**Kick-off: desktop milling machine for circuit boards**

Our customer runs the electronics labs of technical schools, owns the machines in them and pays for every repair. It wants a bench machine that mills prototype circuit boards and, with a second head, scans small models by touch. It will take 2,000 a year.

**What it must do**
- Take work up to 180 by 130 mm and 55 mm high, and carry 1 kg on its table.
- Feed at 15 mm/s on all three axes, with 45 N of thrust and 70 N at peaks.
- Move in steps of 0.01 mm or finer. When a light board cut of 5 N reverses, the tool may lag by 0.1 mm at most.
- Run four hours a day in term time. Glass-fibre dust must stay out of the drives and electronics.
- Stop the spindle and all axes when the front guard is opened.

**Where it stands**
- Bench space 550 by 450 mm, rear plugs not counted, under a shelf at 400 mm, cables included.
- One teacher carries it, so 16 kg at most.
- A school technician repairs it with hand tools, from a small stock of spares.

**What it must fit**
- The milling head exists. It hangs on two 3 mm dowels, 64 mm apart on its upright centre line, and is held by two M4 screws set 38 mm apart across and 71 mm in height. It has an 8-way mini-DIN plug.
- The clear front guard exists. It fits a 301 mm opening and hangs on four 11 mm pegs.
- The labs have 19 V, 40 W adapters and RS-232 cables with 25-way plugs.

The scanning head is ours to design.

**Money and means**
Aim for a works cost of €450, with tooling spread over five years. We have machine, press, sheet-metal, welding, moulding and assembly shops, and regular suppliers for castings, forgings, extrusions, rubber, springs, plating and circuit boards.

The designer's answer:

## What boards, models and a school bench ask

I take 203.2 by 152.4 mm of working travel and 61 mm of height. The needle then clears 60.5 mm of work and still reaches the plate. Three load cases matter: 70 N at the tool in any direction, 1 kg on the table, and the 5 N board cut, where accuracy counts.

## Which parts move, and what moves them

| Choice | Taken | Alternative | Why it loses |
|---|---|---|---|
| Front-to-back motion | table under a fixed bridge | moving bridge | Both its feet must be driven to keep it square. A table is pulled on its centre line, and its 162 mm length plus 154.4 mm of stroke fits the depth |
| Feed | geared drum and steel rope | toothed belt on the motor | Even a small 16-tooth, 2 mm pulley gives only 0.26 N m / 5.09 mm = 51 N, below the 70 N peak |
| Feed | the same | screw and nut | Stiffer, but a plain nut adds play, and preloaded screws in three lengths work against the price and the spares stock |
| Frame | folded steel sheet | 8 mm steel plate, screwed at its edges | Base and walls alone weigh about 15.5 kg |
| Frame | the same | cast frame | Large tools, which the price aim doesn't favour at this volume |

## One drive, used three times

Each axis has the same NEMA 17 motor, 20:100 gears and grooved drum. The rope lies at 7.95 mm radius, so a drum turn moves 50 mm of rope. On X and Y the rope is doubled round pulleys on the carriage and table, which halves the speed and doubles the force.

- **Torque:** Z at 70 N needs 70 × 7.95 / 5 = 111 N mm at the motor. Its current is set to 0.37 A of 0.6 A, which gives about 160 N mm, or a stall at 101 N. X and Y at 0.22 A stall at about 120 N. Friction comes off these.
- **Speed:** 15 mm/s is 90 rpm at the Z motor and 180 rpm at the others.
- **Step:** a motor turn moves Z by 10 mm and X or Y by 5 mm. With 1,600 and 800 steps a turn, each step is 0.00625 mm.
- **Preload:** a spring of 9.4 N/mm, pressed from 25 to 19.7 mm, gives 50 N on X and Y. A 70 N peak takes 35 N from one rope and leaves 15 N, before friction. The Z spring is set to 70 N, so at peak only the slide's weight of about 3 N keeps the upper rope taut.
- **Rope:** 0.9 mm, 7 × 49, breaking at 600 N. The highest tension is about 70 + 70 + 28 = 168 N, on Z, with the slide's friction. The wheels measure 17.7 rope diameters, above the 15 this rope asks for.

The Z drum hangs outside its bearings. Its ropes pull 168 + 70 = 238 N, which puts 238 × 42.8 / 31.8 = 320 N on the nearer 6 × 12 × 4 bearing.

## Guiding the carriage with three bushes

The X rods lie 118 mm apart. Two bushes run on the rear rod, beside the rope, and one on the front rod. A fourth would fight the other three unless the rods were almost perfectly parallel. The front X rod and the left Y rod sit in level slots, so the bushes set the distance within each pair.

The tool is 80 mm ahead of the rope and up to 92 mm below it, so 122 mm off its line, and the rear bushes are 70 mm apart between centres. At a friction of 0.15 they would jam only beyond 70 / 0.3 = 233 mm.

With 45 N upward at mid-span, the front rod takes 25 N. At 12 mm diameter over 301 mm it bends 0.07 mm; a 10 mm rod would bend 0.14 mm. The rear rod is 15 mm.

## Keeping dust under control

The Y rods, ropes and pulleys lie under a sheet floor. The table's legs pass through two 5 mm slots. The X and Y motors and the main board stand in the side housings. The X and Z rods remain open, with plain oil-soaked bronze bushes.

## A needle that feels by ringing

A switch probe must be pushed until it trips, which marks soft models. Here one piezo disc makes a brass reed ring, and a second disc hears the ringing fall when the needle touches. I estimate 3 ms to report a touch, or 0.05 mm at full feed. 60 mm of needle stands out of the shell, to reach down beside tall work. A strip guards it in storage. It must come off for scanning, because with it on Z stops 4.5 mm above the plate.

## Making 2,000 a year

| Pieces | Material | Process and what it asks |
|---|---|---|
| Pan, walls, table | steel DC01, 2 mm | laser, bent where flanged, powder coated; rod and dowel seats reamed or broached |
| Floor, beam, covers | steel DC01, 0.8–1.5 mm | laser, bent, powder coated; reliefs at corners |
| Drive brackets | steel DC01, 3 mm | laser, bent, zinc plated; bearing seats reamed in line |
| Carriage, slide | aluminium A380 | die cast with draft; bush seats reamed |
| End caps, head shell, pegs | ABS | injection moulded; one cap serves two corners |
| Gear wheel / pinion | acetal / brass C360 | moulded / hobbed |
| Drums, idlers | aluminium 6061-T6 | turned, hard anodised against rope wear |
| Drum shafts | stainless steel 303 | turned, seats ground |
| X and Y rods | hardened shaft steel | ground, ends turned |
| Work plate | aluminium 5052-H32 | laser cut and engraved, anodised |
| Reed / needle mount | brass C260 / C360 | laser and bent / turned |
| Rope arm | steel 11SMnPb30 | sawn hexagon bar, drilled |

A carriage milled from solid would start as a 6.2 kg block. Casting spreads its tool over 10,000 machines.

Motors, bearings, bushes, ropes, Z rods, switches and connectors are bought.

## Cords and leads

Two cords follow the carriage in free loops: one for the Z motor and its home switch, one for the head. The head's cord plugs into the right housing, so either head connects there. The X motor's lead crosses inside the rear beam, above the work. Plug sizes differ by kind of lead.

## Building and repairing it

The table goes on its rods in the open pan. The carriage is built on the bench with its slide and Z ropes. The right wall follows, then the Y ropes, floor, bridge, left wall and rear beam. Last come the X ropes, boards, caps, covers, head and work plate.

The X ropes are reached with the side covers off. The Y ropes take longest, because they lie under the floor.

## Check against the brief

- **Work size:** met. Travel is 203.2 by 152.4 mm, and 61.3 mm passes under the carriage.
- **Table load, 1 kg:** met: 10 N on one Y rod bends it 10 × 0.2 / 43 = 0.05 mm. Wear to be tested.
- **Thrust and speed:** 45 N and 15 mm/s are met by calculation: with friction 45 N takes about 70 N, and stall is at 101 N on Z and about 120 N on X and Y. At the 70 N peak X's rear bushes carry 70 × 122 / 70 = 122 N each and add 0.3 × 122 = 37 N. Half of 107 N exceeds the 50 N preload and slackens a rope, so X misses the peak until it has ball bushes. On Y the tool is up to 137 mm off the rope's line and the bushes are 110 mm apart, so they add 0.3 × 70 × 137 / 110 = 26 N. With about 4 N more for the loaded table's weight, that uses up the preload, so Y misses the peak too until it has ball bushes. Both must then be tested. On Z the peak loads the slide's bushes with 70 × 75 / 56 = 94 N, and at a friction of 0.15 the two ends add 28 N. That uses up the motor's reserve and can slacken the upper rope: on Z the peak is missed. The slide needs thicker barrels with ball bushes, which take off most of this friction, and the Z spring reset to suit. The 320 N on the Z drum's bearing is above the static rating of about 290 N usual for its size. All three drives need a larger one, such as 6 × 15 × 5, and a load test.
- **Step:** met as commanded, 0.00625 mm. Whether the axes follow each step against friction must be measured on the ball bushes.
- **Lag of 0.1 mm at 5 N:** missed at worst-case play. On X the gears give 0.016 mm. Play lets the tool swing 0.08 mm at the carriage's bushes and 0.07 mm at the slide's. Rope stretch, at an estimated 200 N/mm, adds 0.05 mm, for about 0.2 mm in all. Play and drag may add only 0.1 − 0.016 − 0.05 = 0.034 mm, so carriage and table need ball bushes too, all preloaded, in larger housings and with a 16 mm rear rod, as the usual ranges skip 15 mm. Seals and brushes may then drag by 0.034 × 200 / 2 = 3.4 N on X at most, which must be measured. Y's rope run, up to 630 mm against 500 mm, leaves it only about 0.02 mm, which the X rods' bending uses up: Y needs a stiffer rope, still to be chosen.
- **Bench and shelf:** met. It is 481 mm wide over the screw heads and 382 mm deep. The body is 305 mm high, and the head's cord arches to about 361 mm.
- **Mass:** met with the scanning head on and the front guard off, 14.3 kg by my sum of the pieces, to be weighed. The guard, and whatever the milling head weighs beyond the scanning head, may add 16 − 14.3 = 1.7 kg at most, so both must be weighed too.
- **Duty and dust:** duty to be tested, dust missed. The rods have no wipers, the X ropes are exposed, the Z drive is open from below, and the slots in floor and walls are open. Brushes must close the slots and wipe the X ropes there, seals must close the bushes and a hood the Z drive, at some drag. Between the walls the X ropes stay exposed, as the Z ropes and their idler travel where a hood would stand, so their wear must be tested.
- **Guard:** met by the wiring, to be tested. The guard switch lies in the supply that feeds all motors and the spindle, so opening the guard cuts them without the controller. If the axes stopped only through the controller, a fault there could keep them moving. A stuck or welded switch still could, as only its own spring opens it, so a second switch with positively driven contacts must be added. The supply's 1.5 A is within the switch's 5 A and its plug's 3 A. Opening also puts the machine on standby, so closing the guard starts nothing. Scanning needs the guard too, and each opening a new homing.
- **Hand repair, few spares:** met with ready-built spares. The three drive units are alike, and so are the nine idlers; both are stocked with their bearings in. The six ropes differ in length, and each must be stocked made up. The bushes are pressed in, and the Z rods are pressed or bonded, so changing these alone would need more than hand tools. The carriage is therefore stocked complete with slide, rods and bushes, and the bush blocks with theirs. They come out by undoing screws and nuts, but such spares cost more.
- **Head, guard and RS-232 fits:** met. Dowels 64 mm apart, screws 38 by 71 mm, 8-way mini-DIN; 301.2 mm between the walls, four 11 mm pegs; 25-way D-sub. The pegs' places must be checked on the guard.
- **Adapter:** met at the ratings of the motor and logic supplies, 19 × 1.5 + 5 × 0.5 = 31 W of 40 W. The spindle's draw isn't given and must be measured against them.
- **Cost:** not costed, so €450 isn't shown; parts, labour and tooling must be summed. Sheet framing, shared drives and cast carriage parts serve it.

Other trade-offs:
- At 45 N near the table's edge, one Y rod carries 43 N over 360 mm and bends about 0.2 mm. Heavy cuts are therefore less exact than board cuts.
- The motors have no encoders, so a stalled axis loses its place until it is homed.
- Z has no brake, and opening the guard leaves its motor without current. With the scanning head on, the motor's detent must hold 3 N × 7.95 mm / 5 = 5 N mm. The milling head must be weighed and tried unpowered on the ball bushes, which hold it back less than plain ones; if it sinks, the Z drum's shaft needs a brake beside its wheel, as the Z ropes run close behind the motor.
- The large sheet pieces don't fit our tumbler, so their edges depend on brushing.

## Loose bushes, open slots

The model that follows still lacks the ball bushes, with the housings, rear rod and Z spring setting that go with them, the larger drum bearings, the stiffer Y rope, and the brushes, seals and hood against dust. These bar its release because the brief fails without them. The second guard switch, also lacking, and the Z holding test bar it for safety.

design.py (build123d, millimetres) builds the pieces and their assembly, and ends with product, the parts list, where each made piece names the folder of its shop programs. Its other words: bodies: what moves as one, the first standing still; joins: how the copies of a body hold; joints: a tree, each at 0 in the pose drawn; flexible: thin and springy; couples: gears, screws, belts and cables; followers: pushed along until they touch; springs: their two ends; cables: drawn only; order: each copy with the way it comes from, and how far; show: about six seconds of the product at work; carries: the load of its use; yearly: how many are made in a year; spec: the ratings, loads, sizes and flows of such a product; drives: what moves each axis; tools: tool points with their payload. Part 1 of 4:

FILE: design.py
"""Desktop three-axis mill and contact scanner, with its scanning head fitted.

A table runs front to back under a fixed bridge. A carriage crosses the bridge and carries the slide with the head.
Three like drives move them: stepping motor, spur pair, grooved drum and a sprung steel rope.
Two parts that exist already are left off: the spindle head, which takes the same two screws and the same socket,
and the clear front guard, which hangs on the four pegs and closes the guard switch, for milling and scanning alike.
"""
import math

from build123d import *


# ---- Overall sizes and travels. x = 0 is the middle, y = 0 the front of the caps.
WIDTH, DEPTH, HEIGHT = 476.8, 381.6, 305
X_TRAVEL, Y_TRAVEL, WORK_H = 203.2, 152.4, 60.5
Z_TRAVEL = WORK_H + 0.5  # from just over the tallest work down to the plate
HOME_GAP = 0.4  # from each home position to its hard stop
FRAME_T, PANEL_T, COVER_T = 2, 1.5, 0.8  # sheet gauges; every inside bend radius is one thickness
CLEAR = {2: 2.4, 2.2: 2.6, 2.9: 3.4, 3: 3.4, 4: 4.5, 5: 5.5}  # clearance holes by screw
PITCH = {2: 0.4, 3: 0.5, 4: 0.7, 5: 0.8}  # ISO coarse threads
NUT_HOLE = {3: 4.2, 4: 5.4, 5: 6.4}  # for clinch nuts, where a sheet is thinner than its screw. A clinch stud takes a hole of its own diameter
LEAD_IN, SUNK_HEAD = 0.4, 6.8  # the countersink takes ISO 10642 M3
ROD_PLAY, Z_ROD_PLAY = 0.04, 0.02  # comes off each guide rod
BUSH_SEATS = {10: 14, 12: 16, 15: 21}  # H7, by rod; ISO 2795 bushes, which are sold oversize to be pressed in
BUSH_L = {10: 10, 12: 20, 15: 15}
TIGHT = 0.02  # of a dowel or rod in its hole, and a plug in its socket
DOWEL_D, DOWEL_L, DOWEL_HOLE = 3, 8, 3.05  # the hole is that of the piece which slips on

# ---- Side housings
PILLAR_L = 85
WALL_OUT = WIDTH / 2 - COVER_T - PILLAR_L
WALL_X = WALL_OUT - FRAME_T
HOUSING_X, HOUSING_TOP = 213, 199
CAP_L, CAP_WALL, CAP_DRAFT, SEAM = 53, 2.5, 0.6, 0.3
CAP_TOE_Z, CAP_HEEL_Z, CAP_KNEE_Z, CAP_BROW_Y = 4, 23, 163, 29
BULGE_ROOT_Z, BULGE_LOW_Z = 180, 33
CAP_SCREWS = [(8.6, 68), (8.6, 102), (23, 178)]  # y, z; the middle one also holds a peg
BOSS_L, BOSS_PILOT, BOSS_DEEP = 10, 2.3, 8.3
PILLARS = [(59, 72), (59, 122), (318, 42), (284, 108)]  # y, z; the first is on a screw, the others on studs
PEG_D, PEG_TIP_D, PEG_L, PEG_FLOOR, UPPER_PEG = 11, 9.5, 9, 1.6, (85, 180)
GUARD_STOP = (43, 128)  # y, z; the front guard leans on it

# ---- Key panel, on the right front cap
RECESS_X, RECESS_Z, RECESS_W, RECESS_H, RECESS_DEEP = 181, 86.5, 32, 109, 0.7
FILM_T, KEY_D, KEY_SLIT, KEY_HINGE = 0.5, 15, 0.6, 40  # each key is a tongue, uncut over this many degrees
KEYS = [(183, 49 + 19.4 * k) for k in range(4)]  # x, z: tool down, tool up, view, standby
LAMPS = [(170, 131), (170, 122), (170, 96)]  # x, z: scanning, milling, view
KEY_BOARD_SIZE, KEY_BOARD_AT = (41, 96), (165, 8.1, 41)
KEY_BOARD_SCREWS = [(169.5, 58), (201, 58), (201, 98), (169.5, 110)]  # x, z
KEY_SOCKET = (192, 131)  # x, z

# ---- Base pan, floor and rear beam
FOOT_H, FEET = 12, [(x, y) for x in (-134, 134) for y in (27, DEPTH - 27)]
PAN_FRONT, PAN_REAR, PAN_SIDE_TOP, PAN_LIP = 12, DEPTH - 6, 30, 16
PAN_TOP = FOOT_H + FRAME_T
PAN_SCREWS = [(y, 23) for y in (45, 140, 235, 335)]  # y, z
PAN_DOWELS = [(y, 23) for y in (70, 310)]  # y, z; they square the bridge to the table: the pan has a hole for the front one and a level slot for the rear one
FLOOR_Z, APRON_Y, APRON_LOW, FLOOR_SKIRT_LOW, FLOOR_SKIRT_END = 59, 6, 20, 45.5, 280
FLOOR_SIDE_SCREWS = [(y, FLOOR_SKIRT_LOW + 5) for y in (30, 160, 250)]  # y, z
FLOOR_REAR_SCREWS = [(x, PAN_REAR - 10.5) for x in (-135, -60, 60, 135)]
BEAM_Z, BEAM_FRONT, BEAM_REAR = 153, 269, 378
BEAM_SCREWS = [(290, 141), (358, 141)]  # y, z
MAGNETS = [(-95, 29), (78, 36)]  # x, z
SERIAL_AT, JACK_AT = (55, 32), (136, 30)  # x, z on the rear flange
SERIAL_SCREWS = (-23.5, 23.5)  # 25-way D-sub

# ---- Y axis: table, work plate and what runs under the floor
TABLE_X, TABLE_FRONT, TABLE_REAR, TABLE_Z = 124.5, 29, 191, 69
PLATE_W, PLATE_T = 247, 4
PLATE_Z = TABLE_Z + PLATE_T
GRID_PITCH, GRID_CELLS, GRID_FRONT, GRID_LINE = 10, (20, 15), 34, 0.3  # the grid is engraved
THUMB_SCREWS, STUDS = [(x, TABLE_FRONT + 8) for x in (-115, 115)], [(x, TABLE_REAR - 8) for x in (-117, 117)]
STUD_D, STUD_L, STUD_HOLE = 6, PLATE_T + 0.2, 4.1
BLOCK_W, BLOCK_H, BLOCK_L = 22, 32, BUSH_L[12]
BLOCK_ROW, BLOCK_SCREW = 12, 6  # a dowel this far above the rod, and a screw on each side of it
BLOCKS_Y = (50, 160)
Y_ROD_D, Y_ROD_X, Y_ROD_Z = 12, TABLE_X - FRAME_T - BLOCK_W / 2, 32
ROD_PLATE_SCREW = 12
TIE_Y, TIE_W, TIE_SCREW, TIE_SCREW_Z = 130, 36, 10, 40
Y_ROPE_Z = 44
Y_STROKE = Y_TRAVEL + 2  # the table can run on past its working travel, as the hexagon stop posts may stand at any angle
Y_STOPS = [(-Y_ROD_X, BLOCKS_Y[0] - BLOCK_L / 2 - HOME_GAP - 3.5), (-Y_ROD_X, BLOCKS_Y[1] + BLOCK_L / 2 + Y_STROKE + HOME_GAP + 3.5)]

# ---- X axis: rods and carriage. The carriage's pieces have their origin on its middle plane.
X_ROD_Z, FRONT_ROD_Y, REAR_ROD_Y, FRONT_ROD_D, REAR_ROD_D = 148, 131, 249, 12, 15
SPIGOT_D, SPIGOT_L, ROD_THREAD = 8, 1.8, 10
ROD_FLOAT = 1  # the second rod of a pair lies in level slots, so much longer than wide: they give its height, its bushes its distance
RING_T = 4
CARRIAGE_X, FRONT_SLEEVE_R, REAR_SLEEVE_R = 42.5, 11, 13.5
X_HOME = WALL_X - RING_T - HOME_GAP - CARRIAGE_X
WINDOW_Y = 144
WINDOW = [(26.5, WINDOW_Y), (26.5, 165), (29, 168), (29, 194), (27.5, 200), (27.5, 231)]  # x, y of its right half
UPRIGHT_Y, UPRIGHT_T = 232, 6
UPRIGHT_BACK, UPRIGHT_MID = UPRIGHT_Y + UPRIGHT_T, UPRIGHT_Y + UPRIGHT_T / 2
UPRIGHT_TOP = HEIGHT - 2.4 - PANEL_T  # under the cover and its screw's head
LUG_X, LUG_Y, LUG_Z = 28, 205, 288
LUG_SCREW_Z = (LUG_Z + UPRIGHT_TOP) / 2
LUG_POCKET_Y = 223
TOP_SCREW_X, SIDE_SCREW_Z = 18, 215
HOOD_POSTS, HOOD_POST_L, HOOD_POST_AF = [(x, 192) for x in (-33, 33)], 60, 7  # x, z
HOOD_REAR, HOOD_BULGE_X, HOOD_BULGE_Y, HOOD_KNEE_Z, HOOD_LOW = UPRIGHT_BACK + HOOD_POST_L + PANEL_T, 81, 212, 238, (69, 202)
HOOD_NOTCH, HOOD_SEAM_X, HOOD_SEAM = (235, 248), 50, 0.3  # the seam along its top is engraved
FINGER_X, FINGER_END = 12, 282  # strikes the X home switch

# ---- Z axis: slide
Z_ROD_D, Z_ROD_L, Z_ROD_X, Z_ROD_Y, Z_ROD_FOOT = 10, 155, 34.5, 213, 145.5
Z_FLOAT_HOLE = 10.3  # for the left rod, in foot and lug: the slide's bushes give it its place, and retaining compound keeps it there
BARREL_D, SLIDE_TOP, SLIDE_LOW, TONGUE_X, TONGUE_LOW = 17.5, LUG_Z - HOME_GAP, 221.5, 24.5, 194
SEAT_Y, SEAT_STOCK = 210, 0.4
FLUTE_X, FLUTE_R, FLUTE_DEEP, FLUTE_LOW, SLIDE_NOTCH = 16, 7, 1.2, 275, 3
ARM_Z, ARM_AF, ARM_ROOT, ARM_POCKET = 248, 7, 227, 4
STRIKER_Y, STRIKER_L, STRIKER_TOP = 242, 16, ARM_Z + ARM_AF / 2 + 2.5  # a bolt through the arm, by which the Z home is set

# ---- Scanning head
HEAD_Y = SEAT_Y - FRAME_T
HEAD_PLATE_X, HEAD_PLATE_TOP, HEAD_TAB_Z, GUARD_W, KNOB_Y = 23.5, 274, 277, 20, 196
HEAD_SCREWS = [(19, 269.5), (-19, 198.5)]  # x, z
HEAD_DOWELS, HEAD_DOWEL_L = [(0, 264), (0, 200)], 12  # x, z; the head hangs on them while its screws are out
SHELL_FRONT, SHELL_WALL, SHELL_DRAFT = 177, 2, 2.3
SHELL_OUTLINE = [(9.8, TONGUE_LOW), (26.8, 212.5), (26.8, 259.5)]  # x, z of its right half, at the plate
GABLE_X, GABLE_Z, GABLE_DEEP = 19, 270, 8
SHELL_RINGS, SHELL_RING_Z = (17.5, 14), 225
SHELL_SCREWS = [(-16, 219), (16, 219)]  # x, z
HEAD_CABLE, CABLE_NOTCH = (18.5, 248), 5  # x, z
NEEDLE_Y, NEEDLE_L, NEEDLE_D, NEEDLE_TIP = 184, 72, 1, 0.08  # 60 of it stand out of the shell
NEEDLE_Z = PLATE_Z + Z_TRAVEL  # at its lowest it touches the plate
NEEDLE_SLOT, NEEDLE_SLOT_END, SHUT_OFF = 3, 2, 4  # in the shell: width at its end, which lies so far ahead of the needle, and the lean of its sides
MOUNT_L, REED_W, PIEZO_T = 4, 12, 0.4
PIEZO_YS = (201.5, 192)  # the driver at the reed's root, and the pick-up beyond it, where only the ringing bends the reed
REED_Z = NEEDLE_Z + NEEDLE_L
REED_SCREWS = [(-3, 212), (3, 212)]  # x, z
SENSOR_BOARD_SIZE, SENSOR_BOARD_Z, SENSOR_SPACER = (45, 31), 225, 2.5
SENSOR_SCREWS, PIEZO_PADS = [(-18, 251), (18, 230)], (9, 3)  # x, z; the pads from the middle of the board's lower edge
SENSOR_SOCKET = (HEAD_CABLE[0], 247)  # x, z
GUARD_T, GUARD_Y = PANEL_T, 175
KNOB_COLLAR, COLLAR_L = 8, 1.2
GUARD_LOW, GUARD_SLOT, GUARD_FOOT = NEEDLE_Z - GUARD_T - 3, 4, 15  # its foot is slotted for the needle, and narrow to clear the plate's stud

# ---- The drive, the same for each axis
MODULE, PINION_TEETH, WHEEL_TEETH, BACKLASH = 0.5, 20, 100, 0.05
CENTRES = MODULE * (PINION_TEETH + WHEEL_TEETH) / 2
ROPE_D, ROPE_R = 0.9, 7.95  # 50 mm of rope a turn; 7 x 49 rope asks for wheels of 15 diameters
THRUST, PEAK_THRUST = 45, 70  # N
SPRING_WIRE, SPRING_D, SPRING_COILS, SPRING_FREE = 1.2, 7.5, 9, 25  # 9.4 N/mm
SPRING_L, Z_SPRING_L = 19.7, 17.5  # as set: 50 N on the doubled ropes of X and Y and 70 N on Z, so that none goes slack under the peak thrust
DRIVE_T, DRIVE_REACH, CHEEK_Z, ROPE_PLANE = 3, 29, -31, -41
DRIVE_SCREWS = [(2, -22), (-45, -13), (-38, -20)]  # y, z on the bracket's web
MOTOR_SIDE, MOTOR_L, MOTOR_PILOT, MOTOR_SHAFT = 42.3, 34, 22, 5  # NEMA 17
MOTOR_HOLES = [(x, y) for x in (-15.5, 15.5) for y in (-15.5, 15.5)]  # NEMA 17
MOTOR_LEAD_Z = -28.6
PILOT_PLAY = 0.03  # the motor's pilot lies in a reamed seat, which sets the mesh
SHAFT_D, SHAFT_PLAY, SHAFT_FLAT, SHAFT_TOP, SHAFT_END = 6, 0.02, 5.5, 13, -55
SHAFT_BODY, KNURL_D = 7.5, 5
FLANGED_D, FLANGED_L, FLANGED_RIM = 12, 4, 0.8  # MF126
FLANGED_SEAT, SEAT_LEAD_IN, CHEEK_FLOAT = FLANGED_D + 0.02, 0.3, 0.2  # a slip fit; the second bearing's flange stands off its cheek
WHEEL_SEAT, WHEEL_Z, WHEEL_W, WHEEL_BORE = DRIVE_T + FLANGED_RIM, 6, 6, KNURL_D - 0.1
PINION_Z, PINION_W, PINION_L, PINION_NECK, PINION_HUB_L = 5.5, 7, 18.5, 8.6, 6  # the hob runs out in the neck
PINION_SCREW = PINION_L - PINION_HUB_L / 2
DRUM_BARREL, DRUM_HUB, DRUM_SCREW_Z, DRUM_TURNS = 16, 14.6, -52, 11  # X works 8.1 of the turns, Y 6.1
GROOVE_PITCH, GROOVE_DEEP, GROOVE_FLOOR, GROOVE_ANGLE = 1.2, 0.35, 0.55, 60
FERRULE_HOLE, FERRULE_R, ROPE_HOLE = 2.2, 5.4, 1.1
FLANGE_D, IDLER_GROOVE, IDLER_FLARE = 19, 1, 15
IDLER_W, IDLER_BORE, IDLER_SEAT, IDLER_LIFT = 5, 10, 4, 2.5  # on a 623 bearing; the rope runs this far above what carries it
IDLER_REACH, IDLER_SCREWS, IDLER_ROW, BRACKET_LIFT = 21, (-1, -18), 10, 5  # y and -z of the screws of its bracket, on which it stands on a spacer
POST_D, POST_L = 20, Y_ROPE_Z - IDLER_LIFT - PAN_TOP

# ---- Ways of the ropes
X_ROPE_Y, X_ROPE_Z, PULLEY_X = 264, 173, 31
X_DRUM_Y, PULLEY_Z, X_ANCHOR_Z = X_ROPE_Y + ROPE_R, X_ROPE_Z - ROPE_R, X_ROPE_Z - 2 * ROPE_R
X_SPACER, X_DRUM_DROP = 10, 3.5  # the drum lies lower, so that the rope runs square to it where the carriage is nearest
ROPE_SLOT = (14, 5)  # in the walls; the rope walks 5 mm each way along its drum
TAKE_UP = 4  # thread that a rope's terminal has left for tightening
Y_DRUM_Y = 345
Y_IDLERS = [(2 * ROPE_R, Y_DRUM_Y), (4 * ROPE_R, Y_DRUM_Y - 2 * ROPE_R), (2 * ROPE_R, 30)]
Y_PULLEYS, TIE_Z = [(0, TIE_Y + k * (FLANGE_D / 2 + 1)) for k in (-1, 1)], Y_ROPE_Z + BRACKET_LIFT + FRAME_T  # under the tie bar
Y_ANCHOR, ANCHOR_SCREWS = (-ROPE_R, 68), (-9, -22)  # x, y of the face that bears the spring, and y of the screws from it
Z_DRUM_Z, Z_IDLER_Z, Z_NOSE = 272, 171, 2  # the sprung terminal stands so far out of the slide's arm

# ---- Electrics
BOARD_T = 1.6
MAIN_BOARD_SIZE, MAIN_BOARD_AT, BOARD_STANDOFF = (160, 100), (70, 88), 20  # y, z of its corner
MAIN_BOARD_SCREWS = [(5, 5), (5, 58), (155, 5), (155, 95), (72, 95), (72, 5)]  # on the board
MAIN_SOCKETS = {  # kind, place on the board, turn; each kind of lead has a plug of its own size
    "carriage": (6, 152, 78, 90), "x home": (3, 152, 62, 90), "x motor": (4, 152, 48, 90), "y motor": (4, 152, 22, 90),
    "power": ("VH", 138, 7, 0), "serial": (5, 92, 7, 0), "y home": (3, 20, 7, 0), "keys": (8, 14, 43, 90), "guard": (2, 14, 78, 90)}
POWER_POSTS = (-1.98, 1.98)  # JST VH
HEAD_SOCKET_Y, HEAD_SOCKET_RISE, PLUG_HOLE = 158, 6.5, 18
BOARD_FACE = WALL_OUT + BOARD_STANDOFF + BOARD_T
HEAD_SOCKET_X = BOARD_FACE + HEAD_SOCKET_RISE
GROMMET_HOLE, CORD_D = 8.5, 4.6
GROMMETS = {11: 8, 15: 12, 18: 15}  # bore, by hole; the leads pass them with their plugs on
WALL_WAYS = {"floor": (295, 43, 18), "x motor": (324, 140, 15), "x home": (312, 165, 15), "guard": (58, 147, 11), "carriage": (345, 173, GROMMET_HOLE)}  # y, z, hole
CORD_SLOT = 5  # the carriage's cord is laid into its holes from the edge
MOTOR_CORD_D = 3
CLIP_SIZE, CLIP_BASE, CLIP_W, CLIP_H = 12, 1.2, 8, 4  # a lead clip's square base, and the room under its finger
CLIP_RISE = CLIP_BASE + CLIP_H / 2
BEAM_CLIPS = [(x, WALL_WAYS["x motor"][0]) for x in (-110, 0, 110)]  # x, y; they keep the X motor's lead above the work
PAN_LEAD_X, PAN_LEAD_Y = 140, 338  # the leads in the pan run beside the table's way and behind it
SIDE_CLIPS_Y, REAR_CLIP_X = (55, 155, 255, 321.5), 105
Z_LEAD_Y, POST_TIE_Y = 292, 277  # the Z motor's lead crosses behind the ropes, tied to both posts of the cover
JUNCTION = (-30, 238)  # x, z on the back of the upright
JUNCTION_TOP, UMBILICAL_X, UMBILICAL_Z = UPRIGHT_BACK + 14, -12, JUNCTION[1] + 9
SWITCH_T, SWITCH_HOLES, SWITCH_HINGE, SWITCH_LEVER = 6.4, (-4.75, 4.75), (-8.6, 7.6), 16
SWITCH_REST, SWITCH_PRESSED, SWITCH_STOP = 12.5, 4.1, 2  # lever angles: free, at home, and bottomed; it trips at 5, and the hard stop leaves it at 2.7
SWITCH_SLOT = CLEAR[2] + 2  # the X and Y switches are set in slots
SWITCH_REACH = SWITCH_HINGE[1] + SWITCH_LEVER * math.sin(math.radians(SWITCH_PRESSED)) + 0.16  # from its holes to what holds the lever pressed
GUARD_SWITCH_AT, GUARD_SWITCH_SPACER = (62, 167), SENSOR_SPACER  # y, z

X, Y, Z = Vector(1, 0, 0), Vector(0, 1, 0), Vector(0, 0, 1)
ON_BASE = (Align.CENTER, Align.CENTER, Align.MIN)


def frame(origin, z_dir, x_dir=None):
    """A place given by its origin and its axes."""
    return Plane(origin, x_dir or (Y if abs(Vector(z_dir).X) > 0.9 else X), z_dir).location


ON_CARRIAGE = Pos(X_HOME, 0, 0)
X_DRIVE = frame((-WALL_OUT - X_SPACER - DRIVE_REACH, X_DRUM_Y, X_ROPE_Z - X_DRUM_DROP + ROPE_PLANE), -Z, -X)
Y_DRIVE = frame((WALL_OUT + DRIVE_REACH, Y_DRUM_Y, Y_ROPE_Z - ROPE_PLANE), Z, X)
Z_DRIVE = frame((-ROPE_PLANE, UPRIGHT_BACK + DRIVE_REACH, Z_DRUM_Z), X, Y)
X_IDLER_BRACKET = frame((WALL_OUT, X_DRUM_Y, X_ROPE_Z + BRACKET_LIFT), -Z, X)
Z_IDLER_BRACKET = frame((BRACKET_LIFT, UPRIGHT_BACK, Z_IDLER_Z), -X, Y)
X_SWITCH = frame((X_HOME + FINGER_X + SWITCH_REACH, FINGER_END + 4, BEAM_Z + SWITCH_T), -Z, -Y)
Y_SWITCH = frame((Y_ROD_X - 4, BLOCKS_Y[0] - BLOCK_L / 2 - SWITCH_REACH, PAN_TOP), Z, X)
Z_SWITCH = frame((-7, UPRIGHT_BACK, STRIKER_TOP + SWITCH_REACH), Y, X)
GUARD_SWITCH = frame((WALL_X - GUARD_SWITCH_SPACER, *GUARD_SWITCH_AT), -X, -Z)  # its lever faces the front
MAIN_BOARD = frame((WALL_OUT + BOARD_STANDOFF, *MAIN_BOARD_AT), X, Y)
KEY_BOARD = frame(Vector(KEY_BOARD_AT) + BOARD_T * Y, -Y, X)
SENSOR_BOARD = frame((-SENSOR_BOARD_SIZE[0] / 2, HEAD_Y - SENSOR_SPACER, SENSOR_BOARD_Z), -Y, X)


def point(place, x=0, y=0, z=0):
    return (place * Pos(x, y, z)).position


def way(place, direction):
    return point(place, *direction) - place.position


def web_screws(drive):
    return [point(drive, -DRIVE_REACH, y, z) for y, z in DRIVE_SCREWS]


def bracket_screws(bracket):
    return [point(bracket, 0, y, -IDLER_ROW) for y in IDLER_SCREWS]


def switch_screws(switch):
    return [point(switch, x) for x in SWITCH_HOLES]


def rod_plate_screws(y):
    return [(k * ROD_PLATE_SCREW - Y_ROD_X, y, Y_ROD_Z) for k in (1, -1)]


def block_row(side, along):
    """A place on a leg of the table, over each of its two bush blocks."""
    return [(side * TABLE_X, y + along, Y_ROD_Z + BLOCK_ROW) for y in BLOCKS_Y]


def anchor_screws(z):
    return [(Y_ANCHOR[0], Y_ANCHOR[1] + y, z) for y in ANCHOR_SCREWS]


# ---------------------------------------------------------------- Features
def outline(points, radius=0):
    with BuildSketch() as sketch:
        Polygon(*points, align=None)
        if radius:
            fillet(sketch.vertices(), radius)
    return sketch.sketch


def rectangle(u0, u1, v0, v1, radius=0):
    return outline([(u0, v0), (u1, v0), (u1, v1), (u0, v1)], radius)


def slot(u, v, length, width, turn=0):
    with BuildSketch() as sketch:
        with Locations((u, v)):
            SlotOverall(length, width, rotation=turn)
    return sketch.sketch


def disc(u, v, d):
    with BuildSketch() as sketch:
        with Locations((u, v)):
            Circle(d / 2)
    return sketch.sketch


def hexagon(across, u=0, v=0):
    with BuildSketch() as sketch:
        with Locations((u, v)):
            RegularPolygon(across / 2, 6, major_radius=False)
    return sketch.sketch


def rod_slot(u, v, d):
    half = (d + ROD_FLOAT) / 2
    return rectangle(u - half, u + half, v - d / 2, v + d / 2, d / 4)


def folded(points, t, radius=None):
    """The section of a bent sheet. One of its faces runs through the points; the metal lies to the left of it, or to the right if t is negative."""
    radius, face = radius or abs(t), [Vector(*p) for p in points]
    ways = [(b - a).normalized() for a, b in zip(face, face[1:])]
    normals = [Z.cross(w) for w in ways]
    other = [p + (m + n) * (t / (1 + m.dot(n))) for p, m, n in zip(face, normals[:1] + normals, normals + normals[-1:])]
    with BuildSketch() as sketch:
        Polygon(*[(p.X, p.Y) for p in face + other[::-1]], align=None)
        for k in range(1, len(face) - 1):
            outer, inner = (face[k], other[k]) if ways[k - 1].cross(ways[k]).Z * t > 0 else (other[k], face[k])
            fillet(sketch.vertices().sort_by_distance(outer)[0], radius + abs(t))
            fillet(sketch.vertices().sort_by_distance(inner)[0], radius)
    return sketch.sketch


def prism(plane, sketch, length, mode, taper):
    """Extrudes along the plane's normal, or against it if the length is negative; a positive taper narrows it."""
    face, direction = plane * sketch.face(), plane.z_dir * math.copysign(1, length)
    if not taper:
        return extrude(face, amount=abs(length), dir=direction, mode=mode)
    with BuildPart(mode=Mode.PRIVATE) as drafted:
        extrude(face, amount=abs(length), dir=direction)
        draft([f for f in drafted.faces() if abs(f.normal_at().dot(direction)) < 0.5], Plane(plane.origin, z_dir=direction), taper)
    return add(drafted.part, mode=mode)


def along_x(sketch, x0, x1, mode=Mode.ADD, taper=0):
    """Extrudes a sketch in y and z."""
    prism(Plane.YZ.offset(x0), sketch, x1 - x0, mode, taper)


def along_y(sketch, y0, y1, mode=Mode.ADD, taper=0):
    """Extrudes a sketch in x and z."""
    prism(Plane.XZ.offset(-y0), sketch, y0 - y1, mode, taper)


def along_z(sketch, z0, z1, mode=Mode.ADD, taper=0):
    """Extrudes a sketch in x and y."""
    prism(Plane.XY.offset(z0), sketch, z1 - z0, mode, taper)


def turned(profile, mode=Mode.ADD, place=Location()):
    """Revolves a list of (radius, z) about the z of a place."""
    revolve(place * (Plane.XZ * outline(profile).face()), Axis(place.position, way(place, Z)), mode=mode)


def holes(points, direction, d, deep):
    with Locations(*[frame(p, direction) for p in points]):
        Cylinder(d / 2, deep, align=ON_BASE, mode=Mode.SUBTRACT)


def blind_threads(points, direction, d, deep):
    """Tapped holes, with the tap drill's run and point below the thread."""
    core, drilled = (d - PITCH[d]) / 2, deep + 3 * PITCH[d]
    for p in points:
        turned([(0, 0), (d / 2, 0), (d / 2, deep), (core, deep), (core, drilled), (0, drilled + 0.6 * core)], Mode.SUBTRACT, frame(p, direction))


def blind_hole(at, direction, d, deep):
    """It ends in the drill's point."""
    turned([(0, 0), (d / 2, 0), (d / 2, deep), (0, deep + 0.3 * d)], Mode.SUBTRACT, frame(at, direction))


def seat(at, direction, d, length):
    """A through bore with a lead-in at both ends."""
    r = d / 2
    turned([(0, 0), (r + LEAD_IN, 0), (r, LEAD_IN), (r, length - LEAD_IN), (r + LEAD_IN, length), (0, length)], Mode.SUBTRACT, frame(at, direction))


def gear_outline(teeth):
    """Involute teeth of 20 degrees, one of them on x."""
    pitch = MODULE * teeth / 2
    base, root, tip = pitch * math.cos(math.radians(20)), pitch - 1.25 * MODULE, pitch + MODULE

    def involute(r):
        angle = math.acos(min(base / r, 1))
        return math.tan(angle) - angle

    def flank(r, tooth, side):
        half = (math.pi * MODULE / 2 - BACKLASH) / (2 * pitch) + involute(pitch) - involute(r)
        angle = 2 * math.pi * tooth / teeth + side * half
        return r * math.cos(angle), r * math.sin(angle)

    edges = []
    for k in range(teeth):
        edges += [Edge.make_three_point_arc(*[flank(r, k, -1) for r in (root, pitch, tip)]), Edge.make_line(flank(tip, k, -1), flank(tip, k, 1)),
                  Edge.make_three_point_arc(*[flank(r, k, 1) for r in (tip, pitch, root)]), Edge.make_line(flank(root, k, 1), flank(root, k + 1, -1))]
    return Face(Wire(edges))


def mirrored(half):
    """The whole of a symmetric outline, from its right half."""
    return half + [(-u, v) for u, v in half[::-1]]


# ---------------------------------------------------------------- Frame
def make_base_pan():
    t, bend = FRAME_T, 2 * FRAME_T
    flat, lip_z = WALL_X - bend, FLOOR_Z - PANEL_T
    with BuildPart() as pan:
        along_x(folded([(PAN_FRONT, lip_z), (PAN_FRONT, FOOT_H), (PAN_REAR, FOOT_H), (PAN_REAR, lip_z), (PAN_REAR - PAN_LIP, lip_z)], t), -flat, flat)
        along_y(folded([(-WALL_X, PAN_SIDE_TOP), (-WALL_X, FOOT_H), (WALL_X, FOOT_H), (WALL_X, PAN_SIDE_TOP)], t), PAN_FRONT + 10, PAN_REAR - 10)
        for side in (-1, 1):
            holes([(side * WALL_X, y, z) for y, z in PAN_SCREWS], -side * X, NUT_HOLE[4], t)
            holes([(side * WALL_X, *PAN_DOWELS[0])], -side * X, DOWEL_HOLE, t)
            along_x(rod_slot(*PAN_DOWELS[1], DOWEL_HOLE), side * WALL_X, side * (WALL_X - t), Mode.SUBTRACT)
        for face, d in ((PAN_FRONT, SPIGOT_D), (PAN_REAR - t, Y_ROD_D)):
            holes([(Y_ROD_X, face, Y_ROD_Z)], Y, d, t)
            along_y(rod_slot(-Y_ROD_X, Y_ROD_Z, d), face, face + t, Mode.SUBTRACT)
        holes(rod_plate_screws(PAN_REAR), -Y, NUT_HOLE[3], t)
        holes([(Y_ANCHOR[0], PAN_REAR, Y_ROPE_Z)], -Y, CLEAR[3], t)
        holes([(x, y, FOOT_H) for x, y in FEET], Z, NUT_HOLE[5], t)
        holes([(x, y, FOOT_H) for x, y in Y_IDLERS + Y_STOPS] + anchor_screws(FOOT_H), Z, CLEAR[4], t)
        for p in switch_screws(Y_SWITCH):
            along_z(slot(p.X, p.Y, SWITCH_SLOT, CLEAR[2], 90), FOOT_H, PAN_TOP, Mode.SUBTRACT)
        holes([(x, y, lip_z) for x, y in FLOOR_REAR_SCREWS], -Z, NUT_HOLE[3], t)
        holes([(JACK_AT[0], PAN_REAR, JACK_AT[1])], -Y, 12.2, t)
        x, z = SERIAL_AT  # cut-out for a front-mounted D-sub of shell size B, 42.5 x 11.8, with ears for its screwlocks
        for opening in (outline([(x + u, z + v) for u, v in mirrored([(19.7, -5.9), (21.75, 5.9)])], 2.5), slot(x, z, 2 * SERIAL_SCREWS[1] + 3.2, 3.2)):
            along_y(opening, PAN_REAR - t, PAN_REAR, Mode.SUBTRACT)
    return pan.part


def wall(side):
    """A side wall, on the right for side = 1. It lies inside the rims of the caps and under the cover."""
    inset, top = CAP_WALL + 0.3, HOUSING_TOP - COVER_T
    front = [(inset, FOOT_H), (inset, CAP_KNEE_Z - 1.2), (CAP_BROW_Y + 1.2, HOUSING_TOP - 3.2), (CAP_L + 0.2, HOUSING_TOP - 3.2), (CAP_L + 0.2, top)]

    def through(spots, d):
        holes([(side * WALL_X, *list(p)[-2:]) for p in spots], side * X, d, FRAME_T)

    def cut_out(sketch):
        along_x(sketch, side * WALL_X, side * WALL_OUT, Mode.SUBTRACT)

    with BuildPart() as plate:
        along_x(outline(front + [(DEPTH - y, z) for y, z in front[::-1]]), side * WALL_X, side * WALL_OUT)
        through([(REAR_ROD_Y, X_ROD_Z)], SPIGOT_D)
        cut_out(rod_slot(FRONT_ROD_Y, X_ROD_Z, SPIGOT_D))
        through(PAN_DOWELS, DOWEL_D - TIGHT)
        through(PAN_SCREWS + PILLARS[:1], CLEAR[4])
        through(FLOOR_SIDE_SCREWS + BEAM_SCREWS + CAP_SCREWS + [(DEPTH - y, z) for y, z in CAP_SCREWS] + [(X_ROPE_Y, X_ANCHOR_Z)], CLEAR[3])
        through(web_screws(Y_DRIVE if side > 0 else X_DRIVE), CLEAR[3])
        through(PILLARS[1:], 4)
        through([UPPER_PEG], NUT_HOLE[3])
        for k in (-1, 1):
            cut_out(slot(X_DRUM_Y + k * ROPE_R, X_ROPE_Z - X_DRUM_DROP, *ROPE_SLOT, 90))
        for y, z, hole in WALL_WAYS.values() if side > 0 else [WALL_WAYS["x motor"]]:
            through([(y, z)], hole)
        if side > 0:
            for k in (-1, 1):
                cut_out(slot(Y_DRUM_Y + k * ROPE_R, Y_ROPE_Z, *ROPE_SLOT, 90))
            y, z, _ = WALL_WAYS["carriage"]
            cut_out(rectangle(y - CORD_SLOT / 2, y + CORD_SLOT / 2, z, top))
            through(bracket_screws(X_IDLER_BRACKET) + [point(MAIN_BOARD, *p) for p in MAIN_BOARD_SCREWS], 3)
            through(switch_screws(GUARD_SWITCH), 2)
            through([GUARD_STOP], CLEAR[3])
    return plate.part


def make_left_wall():
    return wall(-1)


def make_right_wall():
    return wall(1)


def make_floor():
    """Floor and apron. It slides in from the front, with the table's legs in its two slots."""
    t, flat = PANEL_T, WALL_X - 2 * PANEL_T
    with BuildPart() as floor:
        along_x(folded([(PAN_REAR, FLOOR_Z), (APRON_Y, FLOOR_Z), (APRON_Y, APRON_LOW)], t), -flat, flat)
        along_y(rectangle(-WALL_X + 0.3, WALL_X - 0.3, APRON_LOW, FLOOR_Z - 3 * t), APRON_Y, APRON_Y + t)
        along_y(folded([(WALL_X, FLOOR_SKIRT_LOW), (WALL_X, FLOOR_Z), (-WALL_X, FLOOR_Z), (-WALL_X, FLOOR_SKIRT_LOW)], t), APRON_Y + 8, FLOOR_SKIRT_END)
        for side in (-1, 1):
            along_z(slot(side * (TABLE_X - FRAME_T / 2), TABLE_FRONT + 4 + DEPTH / 2, DEPTH, FRAME_T + 3, 90), FLOOR_Z - t, FLOOR_Z, Mode.SUBTRACT)
            holes([(side * WALL_X, y, z) for y, z in FLOOR_SIDE_SCREWS], -side * X, NUT_HOLE[3], t)
        holes([(x, y, FLOOR_Z) for x, y in FLOOR_REAR_SCREWS], -Z, CLEAR[3], t)
    return floor.part


def make_rear_beam():
    t, flat = PANEL_T, WALL_X - 2 * PANEL_T
    with BuildPart() as beam:
        along_x(folded([(BEAM_REAR, BEAM_Z - 30), (BEAM_REAR, BEAM_Z), (BEAM_FRONT, BEAM_Z), (BEAM_FRONT, BEAM_Z - 18)], t), -flat, flat)
        for y, z in BEAM_SCREWS:
            along_y(folded([(WALL_X, z - 6), (WALL_X, BEAM_Z), (-WALL_X, BEAM_Z), (-WALL_X, z - 6)], t), y - 12, y + 12)
            for side in (-1, 1):
                holes([(side * WALL_X, y, z)], -side * X, NUT_HOLE[3], t)
        for p in switch_screws(X_SWITCH):
            along_z(slot(p.X, p.Y, SWITCH_SLOT, CLEAR[2]), BEAM_Z - t, BEAM_Z, Mode.SUBTRACT)
    return beam.part


def side_cover():
    """The right-hand cover, with a flap at each end of its bulge. Its lower edge lies under the wall, which carries it when the machine is lifted."""
    t, out, y0, y1 = COVER_T, WIDTH / 2, CAP_L + SEAM, DEPTH - CAP_L - SEAM
    low, high = BULGE_LOW_Z + 2.5, CAP_KNEE_Z - 2.5
    with BuildPart() as cover:
        along_y(folded([(WALL_X + 0.5, FOOT_H - 2 * t), (out, BULGE_LOW_Z), (out, CAP_KNEE_Z), (HOUSING_X, BULGE_ROOT_Z), (HOUSING_X, HOUSING_TOP), (WALL_X, HOUSING_TOP)], t), y0, y1)
        for end, inward in ((y0, 1), (y1, -1)):
            along_y(rectangle(out - 2, out + 1, low - 1, high + 1), end, end + inward * 3 * t, Mode.SUBTRACT)  # bend relief
            along_z(folded([(out - 3 * t, end), (out, end), (out, end + inward * 4 * t)], inward * t), low, high)
            along_y(outline([(out - 2 * t, low), (out - 2 * t, high), (HOUSING_X - 1, BULGE_ROOT_Z - 2.5), (HOUSING_X - 1, BULGE_LOW_Z - 4)]), end, end + inward * t)
        holes([(out, y, z) for y, z in PILLARS], -X, CLEAR[4], t)
    return cover.part


def make_left_cover():
    with BuildPart() as cover:
        add(side_cover())
        mirror(about=Plane.YZ, mode=Mode.REPLACE)
    return cover.part


def make_right_cover():
    with BuildPart() as cover:
        add(side_cover())
        holes([(HEAD_SOCKET_X, HEAD_SOCKET_Y, HOUSING_TOP)], -Z, PLUG_HOLE, COVER_T)
    return cover.part


def cap_form(inset):
    """The right front cap as a solid, or the room inside it. It runs on past the wall."""
    fall = (CAP_HEEL_Z - CAP_TOE_Z) / (HOUSING_X - WALL_X)
    rise = (HOUSING_TOP - CAP_KNEE_Z) / CAP_BROW_Y
    x0, x1 = WALL_X - 10, HOUSING_X - inset
    low = CAP_TOE_Z + inset * math.hypot(1, fall)
    knee = CAP_KNEE_Z + inset * (rise - math.hypot(1, rise))
    with BuildPart() as form:
        along_y(outline([(x0, low + fall * (x0 - WALL_X)), (x1, low + fall * (x1 - WALL_X)), (x1, HOUSING_TOP - inset), (x0, HOUSING_TOP - inset)]), CAP_L, inset, taper=CAP_DRAFT)
        along_x(outline([(inset, knee), (inset + 40, knee + 40 * rise), (inset, knee + 40 * rise)]), x0, HOUSING_X, Mode.SUBTRACT)
        fillet([e for e in form.edges() if e.center().X > WALL_X and e.center().Y < CAP_L - 1], 1 if inset else 2)
    return form.part


def boss_pocket(y, z):
    """Cores out the room between a screw's boss and the cap's front."""
    return rectangle(0, y - 2.9, z - 1.6, z + 1.6)


def end_cap():
    with BuildPart() as cap:
        add(cap_form(0))
        add(cap_form(CAP_WALL), mode=Mode.SUBTRACT)
        split(bisect_by=Plane.YZ.offset(WALL_X), keep=Keep.TOP)
        along_y(rectangle(RECESS_X - RECESS_W / 2, RECESS_X + RECESS_W / 2, RECESS_Z - RECESS_H / 2, RECESS_Z + RECESS_H / 2, 1.5), 0, RECESS_DEEP, Mode.SUBTRACT)
    with BuildPart() as bosses:
        for y, z in CAP_SCREWS:
            along_y(rectangle(WALL_X, WALL_OUT + BOSS_L, z - 3, z + 3), 0, y + 3.2, taper=0.6)
        split(bisect_by=Plane.YZ.offset(WALL_OUT), keep=Keep.TOP)
        add(cap_form(CAP_WALL - 0.5), mode=Mode.INTERSECT)
        for y, z in CAP_SCREWS:
            along_x(boss_pocket(y, z), WALL_OUT, WALL_OUT + BOSS_L, Mode.SUBTRACT, taper=0.6)
        holes([(WALL_OUT, y, z) for y, z in CAP_SCREWS], X, BOSS_PILOT, BOSS_DEEP)
    with BuildPart() as whole:
        add([cap.part, bosses.part])
    return whole.part


def make_left_cap():
    """Left front and, turned round, right rear."""
    with BuildPart() as cap:
        add(end_cap())
        mirror(about=Plane.YZ, mode=Mode.REPLACE)
    return cap.part


def make_rear_cap():
    return end_cap()


def make_key_cap():
    with BuildPart() as cap:
        add(end_cap())
        for x, z in KEY_BOARD_SCREWS:
            along_y(disc(x, z, 5), CAP_WALL, KEY_BOARD_AT[1], taper=1.5)
        holes([(x, KEY_BOARD_AT[1], z) for x, z in KEY_BOARD_SCREWS], -Y, 1.7, 5.5)
        holes([(x, 0, z) for x, z in KEYS], Y, KEY_D + 1, CAP_WALL)
        holes([(x, 0, z) for x, z in LAMPS], Y, 3.4, CAP_WALL)
    return cap.part


def make_key_film():
    """Flat on z = 0, with a slit round each key and a window for each lamp."""
    with BuildPart() as film:
        along_z(rectangle(-RECESS_W / 2 + 0.4, RECESS_W / 2 - 0.4, -RECESS_H / 2 + 0.4, RECESS_H / 2 - 0.4, 1.5), 0, FILM_T)
        holes([(x - RECESS_X, z - RECESS_Z, 0) for x, z in LAMPS], Z, 3, FILM_T)
        with BuildSketch():
            with Locations(*[(x - RECESS_X, z - RECESS_Z) for x, z in KEYS]):
                Circle((KEY_D + KEY_SLIT) / 2)
                Circle((KEY_D - KEY_SLIT) / 2, mode=Mode.SUBTRACT)
                add(outline([(0, 0)] + [(KEY_D * 0.6, side * KEY_D * 0.6 * math.tan(math.radians(KEY_HINGE / 2))) for side in (-1, 1)]), mode=Mode.SUBTRACT)
        extrude(amount=FILM_T, mode=Mode.SUBTRACT)
    return film.part


def make_peg():
    with BuildPart() as peg:
        turned([(CLEAR[3] / 2, 0), (PEG_D / 2, 0), (PEG_D / 2, 1), (PEG_TIP_D / 2, PEG_L), (3.2, PEG_L), (3, PEG_FLOOR), (CLEAR[3] / 2, PEG_FLOOR)])
    return peg.part


def make_switch_hood():
    """Over the guard switch, in the switch's own axes: a side plate with a top flange, open at the front for the guard."""
    t, face = COVER_T, SWITCH_T + COVER_T
    with BuildPart() as hood:
        along_y(folded([(11, face), (-12, face), (-12, 0.5 - GUARD_SWITCH_SPACER)], t), -15, 7.5)
        holes([(x, 0, SWITCH_T) for x in SWITCH_HOLES], Z, CLEAR[2], t)
    return hood.part


# ---------------------------------------------------------------- Guide rods
def rod_profile(d, length, spigots):
    """(radius, z) of a rod between its shoulders at 0 and length, with a spigot at the first end or at both."""
    r, s = (d - ROD_PLAY) / 2, (SPIGOT_D - 0.03) / 2
    near = [(0, -SPIGOT_L), (s - 0.3, -SPIGOT_L), (s, 0.3 - SPIGOT_L), (s, 0), (r - LEAD_IN, 0), (r, LEAD_IN)]
    far = [(x, length - z) for x, z in near[::-1]] if spigots == 2 else [(r, length - 1), (r - 1, length), (0, length)]
    return near + far


def guide_rod(d, length, spigots):
    with BuildPart() as rod:
        turned(rod_profile(d, length, spigots))
        blind_threads([(0, 0, -SPIGOT_L)], Z, 4, ROD_THREAD)
        if spigots == 2:
            blind_threads([(0, 0, length + SPIGOT_L)], -Z, 4, ROD_THREAD)
    return rod.part


X_ROD_L, Y_ROD_L = 2 * WALL_X, PAN_REAR + 3.5 - PAN_FRONT - FRAME_T


def make_front_rod():
    return guide_rod(FRONT_ROD_D, X_ROD_L, 2)


def make_rear_rod():
    return guide_rod(REAR_ROD_D, X_ROD_L, 2)


def make_y_rod():
    return guide_rod(Y_ROD_D, Y_ROD_L, 1)


def make_rod_plate():
    """Holds the rear end of the left Y rod in its slot, and is screwed tight with the table run back"""
    with BuildPart() as plate:
        along_z(rectangle(-ROD_PLATE_SCREW - 4.5, ROD_PLATE_SCREW + 4.5, -10, 10, 3), 0, FRAME_T)
        holes([(0, 0, 0)], Z, Y_ROD_D, FRAME_T)
        holes([(k * ROD_PLATE_SCREW, 0, 0) for k in (-1, 1)], Z, 3 + ROD_FLOAT + 0.2, FRAME_T)
    return plate.part


# ---------------------------------------------------------------- Table
def make_table():
    t, flat = FRAME_T, TABLE_X - 2 * FRAME_T
    lip, leg = FLOOR_Z + 1, Y_ROD_Z - BLOCK_H / 2 - 0.5
    leg_front, leg_rear = BLOCKS_Y[0] - 12, BLOCKS_Y[1] + 12
    with BuildPart() as table:
        along_x(folded([(TABLE_REAR, lip), (TABLE_REAR, TABLE_Z), (TABLE_FRONT, TABLE_Z), (TABLE_FRONT, lip)], t), -TABLE_X, TABLE_X)
        for side in (-1, 1):  # bend relief
            along_x(rectangle(leg_front - t, leg_rear + t, TABLE_Z - t, TABLE_Z), side * flat, side * TABLE_X, Mode.SUBTRACT)
        along_y(folded([(TABLE_X, leg), (TABLE_X, TABLE_Z), (-TABLE_X, TABLE_Z), (-TABLE_X, leg)], t), leg_front, leg_rear)
        for side in (-1, 1):
            holes(block_row(side, -BLOCK_SCREW) + block_row(side, BLOCK_SCREW), -side * X, CLEAR[4], t)
            holes(block_row(side, 0), -side * X, DOWEL_HOLE, t)
            holes([(side * TABLE_X, TIE_Y + k * TIE_SCREW, TIE_SCREW_Z) for k in (-1, 1)], -side * X, CLEAR[4], t)
        holes([(x, y, TABLE_Z) for x, y in THUMB_SCREWS], -Z, NUT_HOLE[3], t)
        holes([(x, y, TABLE_Z) for x, y in STUDS], -Z, STUD_HOLE, t)
    return table.part


def make_tie_bar():
    """Ties the table's legs under the floor, and carries the two pulleys of the Y rope on the centre line"""
    t, end, low = FRAME_T, TABLE_X - FRAME_T, TIE_SCREW_Z - 7
    with BuildPart() as bar:
        along_y(folded([(end, low), (end, TIE_Z), (-end, TIE_Z), (-end, low)], t), -TIE_W / 2, TIE_W / 2)
        for side in (-1, 1):
            holes([(side * end, k * TIE_SCREW, TIE_SCREW_Z) for k in (-1, 1)], -side * X, NUT_HOLE[4], t)
        holes([(x, y - TIE_Y, TIE_Z) for x, y in Y_PULLEYS], -Z, NUT_HOLE[3], t)
    return bar.part


def make_bush_block():
    """Its bore runs along z. The dowel gives its height, and lets it swing into line with the rod before the screws are closed"""
    with BuildPart() as block:
        Box(BLOCK_W, BLOCK_H, BLOCK_L)
        seat((0, 0, -BLOCK_L / 2), Z, BUSH_SEATS[Y_ROD_D], BLOCK_L)
        holes([(-BLOCK_W / 2, BLOCK_ROW, k * BLOCK_SCREW) for k in (-1, 1)], X, 4, BLOCK_W)
        blind_hole((BLOCK_W / 2, BLOCK_ROW, 0), -X, DOWEL_D - TIGHT, DOWEL_L - FRAME_T)
    return block.part


def make_rope_anchor():
    """Stands in the pan, and bears the spring of the Y rope on its face y = 0"""
    t, rise = DRIVE_T, Y_ROPE_Z - PAN_TOP
    with BuildPart() as anchor:
        along_x(folded([(ANCHOR_SCREWS[1] - 6, 0), (t, 0), (t, rise + 7)], t), -8, 8)
        holes([(0, y, 0) for y in ANCHOR_SCREWS], Z, 4, t)
        holes([(0, 0, rise)], Y, CLEAR[3], t)
    return anchor.part


def grid_lines():
    half, back = GRID_PITCH * GRID_CELLS[0] / 2, GRID_FRONT + GRID_PITCH * GRID_CELLS[1]
    return ([((x, GRID_FRONT), (x, back)) for x in (GRID_PITCH * k - half for k in range(GRID_CELLS[0] + 1))]
            + [((-half, y), (half, y)) for y in (GRID_FRONT + GRID_PITCH * k for k in range(GRID_CELLS[1] + 1))])

def grid_face():
    middle, cell = Pos(0, GRID_FRONT + GRID_PITCH * GRID_CELLS[1] / 2, PLATE_T), Wire.make_rect(GRID_PITCH - GRID_LINE, GRID_PITCH - GRID_LINE)
    cells = [Pos(GRID_PITCH * (i - (GRID_CELLS[0] - 1) / 2), GRID_PITCH * (j - (GRID_CELLS[1] - 1) / 2)) * cell for i in range(GRID_CELLS[0]) for j in range(GRID_CELLS[1])]
    return middle * Face(Wire.make_rect(*[GRID_PITCH * n + GRID_LINE for n in GRID_CELLS]), cells)


def make_work_plate():
    """It slides under the heads of the two rear studs and is held by two thumb screws."""
    with BuildPart() as plate:
        along_z(rectangle(-PLATE_W / 2, PLATE_W / 2, TABLE_FRONT, TABLE_REAR, 2), 0, PLATE_T)
        holes([(x, y, 0) for x, y in THUMB_SCREWS], Z, 4.5, PLATE_T)
        for x, y in STUDS:
            along_z(slot(x, y + 10, 20 + STUD_D + 0.6, STUD_D + 0.6, 90), 0, PLATE_T, Mode.SUBTRACT)
        extrude(grid_face(), amount=GRID_LINE, dir=-Z, clean=False, mode=Mode.SUBTRACT)
    return plate.part


# ---------------------------------------------------------------- Carriage and slide
PULLEY_SEAT = X_ROPE_Y - IDLER_LIFT
DECK_Z = X_ROD_Z + FRONT_SLEEVE_R + 1  # the arms rise this far by their draft
SIDE_CORES = [(FRONT_ROD_Y, X_ROD_Z, 15.4), (REAR_ROD_Y, X_ROD_Z, 20.4), (UPRIGHT_MID + 1.5, X_ROD_Z + 8.5, 5), (UPRIGHT_MID + 1.5, X_ROD_Z - 8.5, 5)]  # y, z, diameter


def carriage_casting():
    """As die cast. The die opens along y; slides form the sides, the top and the underside."""
    z, front, rear = X_ROD_Z, FRONT_SLEEVE_R, REAR_SLEEVE_R
    with BuildPart() as casting:
        with BuildSketch(Plane.YZ) as profile:
            with BuildLine():
                ThreePointArc((FRONT_ROD_Y, z + front), (FRONT_ROD_Y - front, z), (FRONT_ROD_Y, z - front))
                Polyline((FRONT_ROD_Y, z - front), (UPRIGHT_Y, z - front - 1), (UPRIGHT_Y, z - rear - 0.1), (UPRIGHT_BACK, z - rear - 0.2), (REAR_ROD_Y, z - rear))
                ThreePointArc((REAR_ROD_Y, z - rear), (REAR_ROD_Y + rear, z), (REAR_ROD_Y, z + rear))
                Polyline((REAR_ROD_Y, z + rear), (UPRIGHT_BACK, z + rear + 0.2), (UPRIGHT_BACK, UPRIGHT_TOP), (UPRIGHT_Y, UPRIGHT_TOP), (UPRIGHT_Y, DECK_Z), (FRONT_ROD_Y, z + front))
            make_face()
            fillet(profile.vertices().sort_by_distance((UPRIGHT_BACK, z + rear))[0], 1)
        extrude(amount=CARRIAGE_X, both=True)
        along_y(rectangle(FINGER_X - 3.5, FINGER_X + 0.5, BEAM_Z + 1.8, z + rear - 0.5), REAR_ROD_Y + 2, FINGER_END, taper=1)
        along_z(outline(mirrored(WINDOW), 3), DECK_Z + 0.1, z - rear - 1, Mode.SUBTRACT, taper=-1)
        along_y(slot(0, ARM_Z - Z_TRAVEL / 2, Z_TRAVEL + 12, 10, 90), UPRIGHT_BACK, UPRIGHT_Y, Mode.SUBTRACT, taper=-3)
        for side in (-1, 1):
            x, inner, outer = side * Z_ROD_X, side * (max(WINDOW)[0] + 3), side * (CARRIAGE_X - 3)
            along_x(outline([(UPRIGHT_Y, LUG_Z), (UPRIGHT_Y, UPRIGHT_TOP), (LUG_Y, UPRIGHT_TOP), (LUG_Y, LUG_Z + 0.3)]), side * (LUG_X - 0.5), side * CARRIAGE_X)
            along_z(outline([(side * (LUG_X - 0.5), UPRIGHT_Y), (side * (LUG_X - 1), LUG_Y - 1), (side * LUG_X, LUG_Y - 1)]), LUG_Z - 1, UPRIGHT_TOP, Mode.SUBTRACT)
            along_y(outline([(side * (CARRIAGE_X - 1.2), UPRIGHT_TOP), (side * CARRIAGE_X, UPRIGHT_TOP), (side * CARRIAGE_X, UPRIGHT_TOP - 1.2)]), LUG_Y, UPRIGHT_BACK, Mode.SUBTRACT)
            # cored pockets and holes
            along_y(rectangle(x - 4, x + 4, LUG_SCREW_Z - 4, LUG_SCREW_Z + 4, 1.5), UPRIGHT_BACK, LUG_POCKET_Y, Mode.SUBTRACT, taper=2)
            for y0, y1 in ((WINDOW_Y + 1, Z_ROD_Y - 8.5), (Z_ROD_Y + 8.5, UPRIGHT_Y - 0.5)):
                along_z(rectangle(min(inner, outer), max(inner, outer), y0, y1, 2), z - front - 1.2, z + front - 3, Mode.SUBTRACT, taper=2)
            along_z(disc(x, Z_ROD_Y, 8.6), z - front - 1.2, DECK_Z, Mode.SUBTRACT, taper=1.5)
            along_z(disc(x, Z_ROD_Y, 9.2), UPRIGHT_TOP, LUG_Z - 0.1, Mode.SUBTRACT, taper=1.5)
            for core_y, core_z, d in SIDE_CORES:
                along_x(disc(core_y, core_z, d), side * CARRIAGE_X, 0, Mode.SUBTRACT, taper=1.5)
            # a ribbed boss for each pulley of the X rope
            along_y(disc(side * PULLEY_X, PULLEY_Z, 8.4), UPRIGHT_BACK, PULLEY_SEAT, taper=1.5)
            along_y(rectangle(side * PULLEY_X - 3, side * PULLEY_X + 3, z + rear - 2, PULLEY_Z), UPRIGHT_BACK, PULLEY_SEAT - 1, taper=1.5)
    return casting.part


def upright_threads():
    """The tapped holes that pass through the upright: place on its back, and thread."""
    posts = [(Vector(x, UPRIGHT_BACK, z), d) for (x, z), d in [(JUNCTION, 3)] + [(post, 4) for post in HOOD_POSTS]]
    return posts + [(p, 3) for p in bracket_screws(Z_IDLER_BRACKET)] + [(p, 2) for p in switch_screws(Z_SWITCH)]


FRONT_RELIEF, FRONT_SHOULDER = BUSH_SEATS[FRONT_ROD_D] + 0.4, CARRIAGE_X + BUSH_L[FRONT_ROD_D] / 2
Z_FOOT_HOLE = Z_ROD_D - Z_ROD_PLAY - TIGHT


def make_carriage():
    """Two bushes guide it on the rear rod, beside the rope. The one on the front rod is pressed down a relieved bore to a shoulder."""
    with BuildPart() as carriage:
        add(carriage_casting())
        r, relief, mouth = BUSH_SEATS[FRONT_ROD_D] / 2, FRONT_RELIEF / 2, FRONT_SHOULDER - BUSH_L[FRONT_ROD_D]
        turned([(0, 0), (relief + LEAD_IN, 0), (relief, LEAD_IN), (relief, mouth), (r, mouth + 0.1), (r, FRONT_SHOULDER), (0, FRONT_SHOULDER)],
               Mode.SUBTRACT, frame((CARRIAGE_X, FRONT_ROD_Y, X_ROD_Z), -X))
        seat((-CARRIAGE_X, REAR_ROD_Y, X_ROD_Z), X, BUSH_SEATS[REAR_ROD_D], 2 * CARRIAGE_X)
        for side, lug_hole, foot_hole in ((-1, Z_FLOAT_HOLE, Z_FLOAT_HOLE), (1, Z_ROD_D, Z_FOOT_HOLE)):
            r, deep = lug_hole / 2, UPRIGHT_TOP - LUG_Z
            turned([(0, 0), (r + LEAD_IN, 0), (r, LEAD_IN), (r, deep), (0, deep)], Mode.SUBTRACT, frame((side * Z_ROD_X, Z_ROD_Y, UPRIGHT_TOP), -Z))
            blind_hole((side * Z_ROD_X, Z_ROD_Y, DECK_Z), -Z, foot_hole, DECK_Z - Z_ROD_FOOT)
            holes([(side * Z_ROD_X, LUG_POCKET_Y, LUG_SCREW_Z)], -Y, 3, LUG_POCKET_Y - Z_ROD_Y)
            blind_threads([(side * PULLEY_X, PULLEY_SEAT, PULLEY_Z)], -Y, 3, 7)
        for p, d in upright_threads():
            holes([p], -Y, d, UPRIGHT_T)
        with Locations(*[frame(p - UPRIGHT_T * Y, -Y) for p in web_screws(Z_DRIVE)]):
            CounterSinkHole(CLEAR[3] / 2, SUNK_HEAD / 2, UPRIGHT_T, 90)
        blind_threads([(TOP_SCREW_X, UPRIGHT_MID, UPRIGHT_TOP)], -Z, 3, 7)
        blind_threads([(-CARRIAGE_X, UPRIGHT_MID, SIDE_SCREW_Z)], X, 3, 7)
    return carriage.part


HOOD_SEAM_LINE = [(HOOD_SEAM_X, HOOD_BULGE_Y + 3 * PANEL_T), (HOOD_SEAM_X, HOOD_REAR - 3 * PANEL_T)]
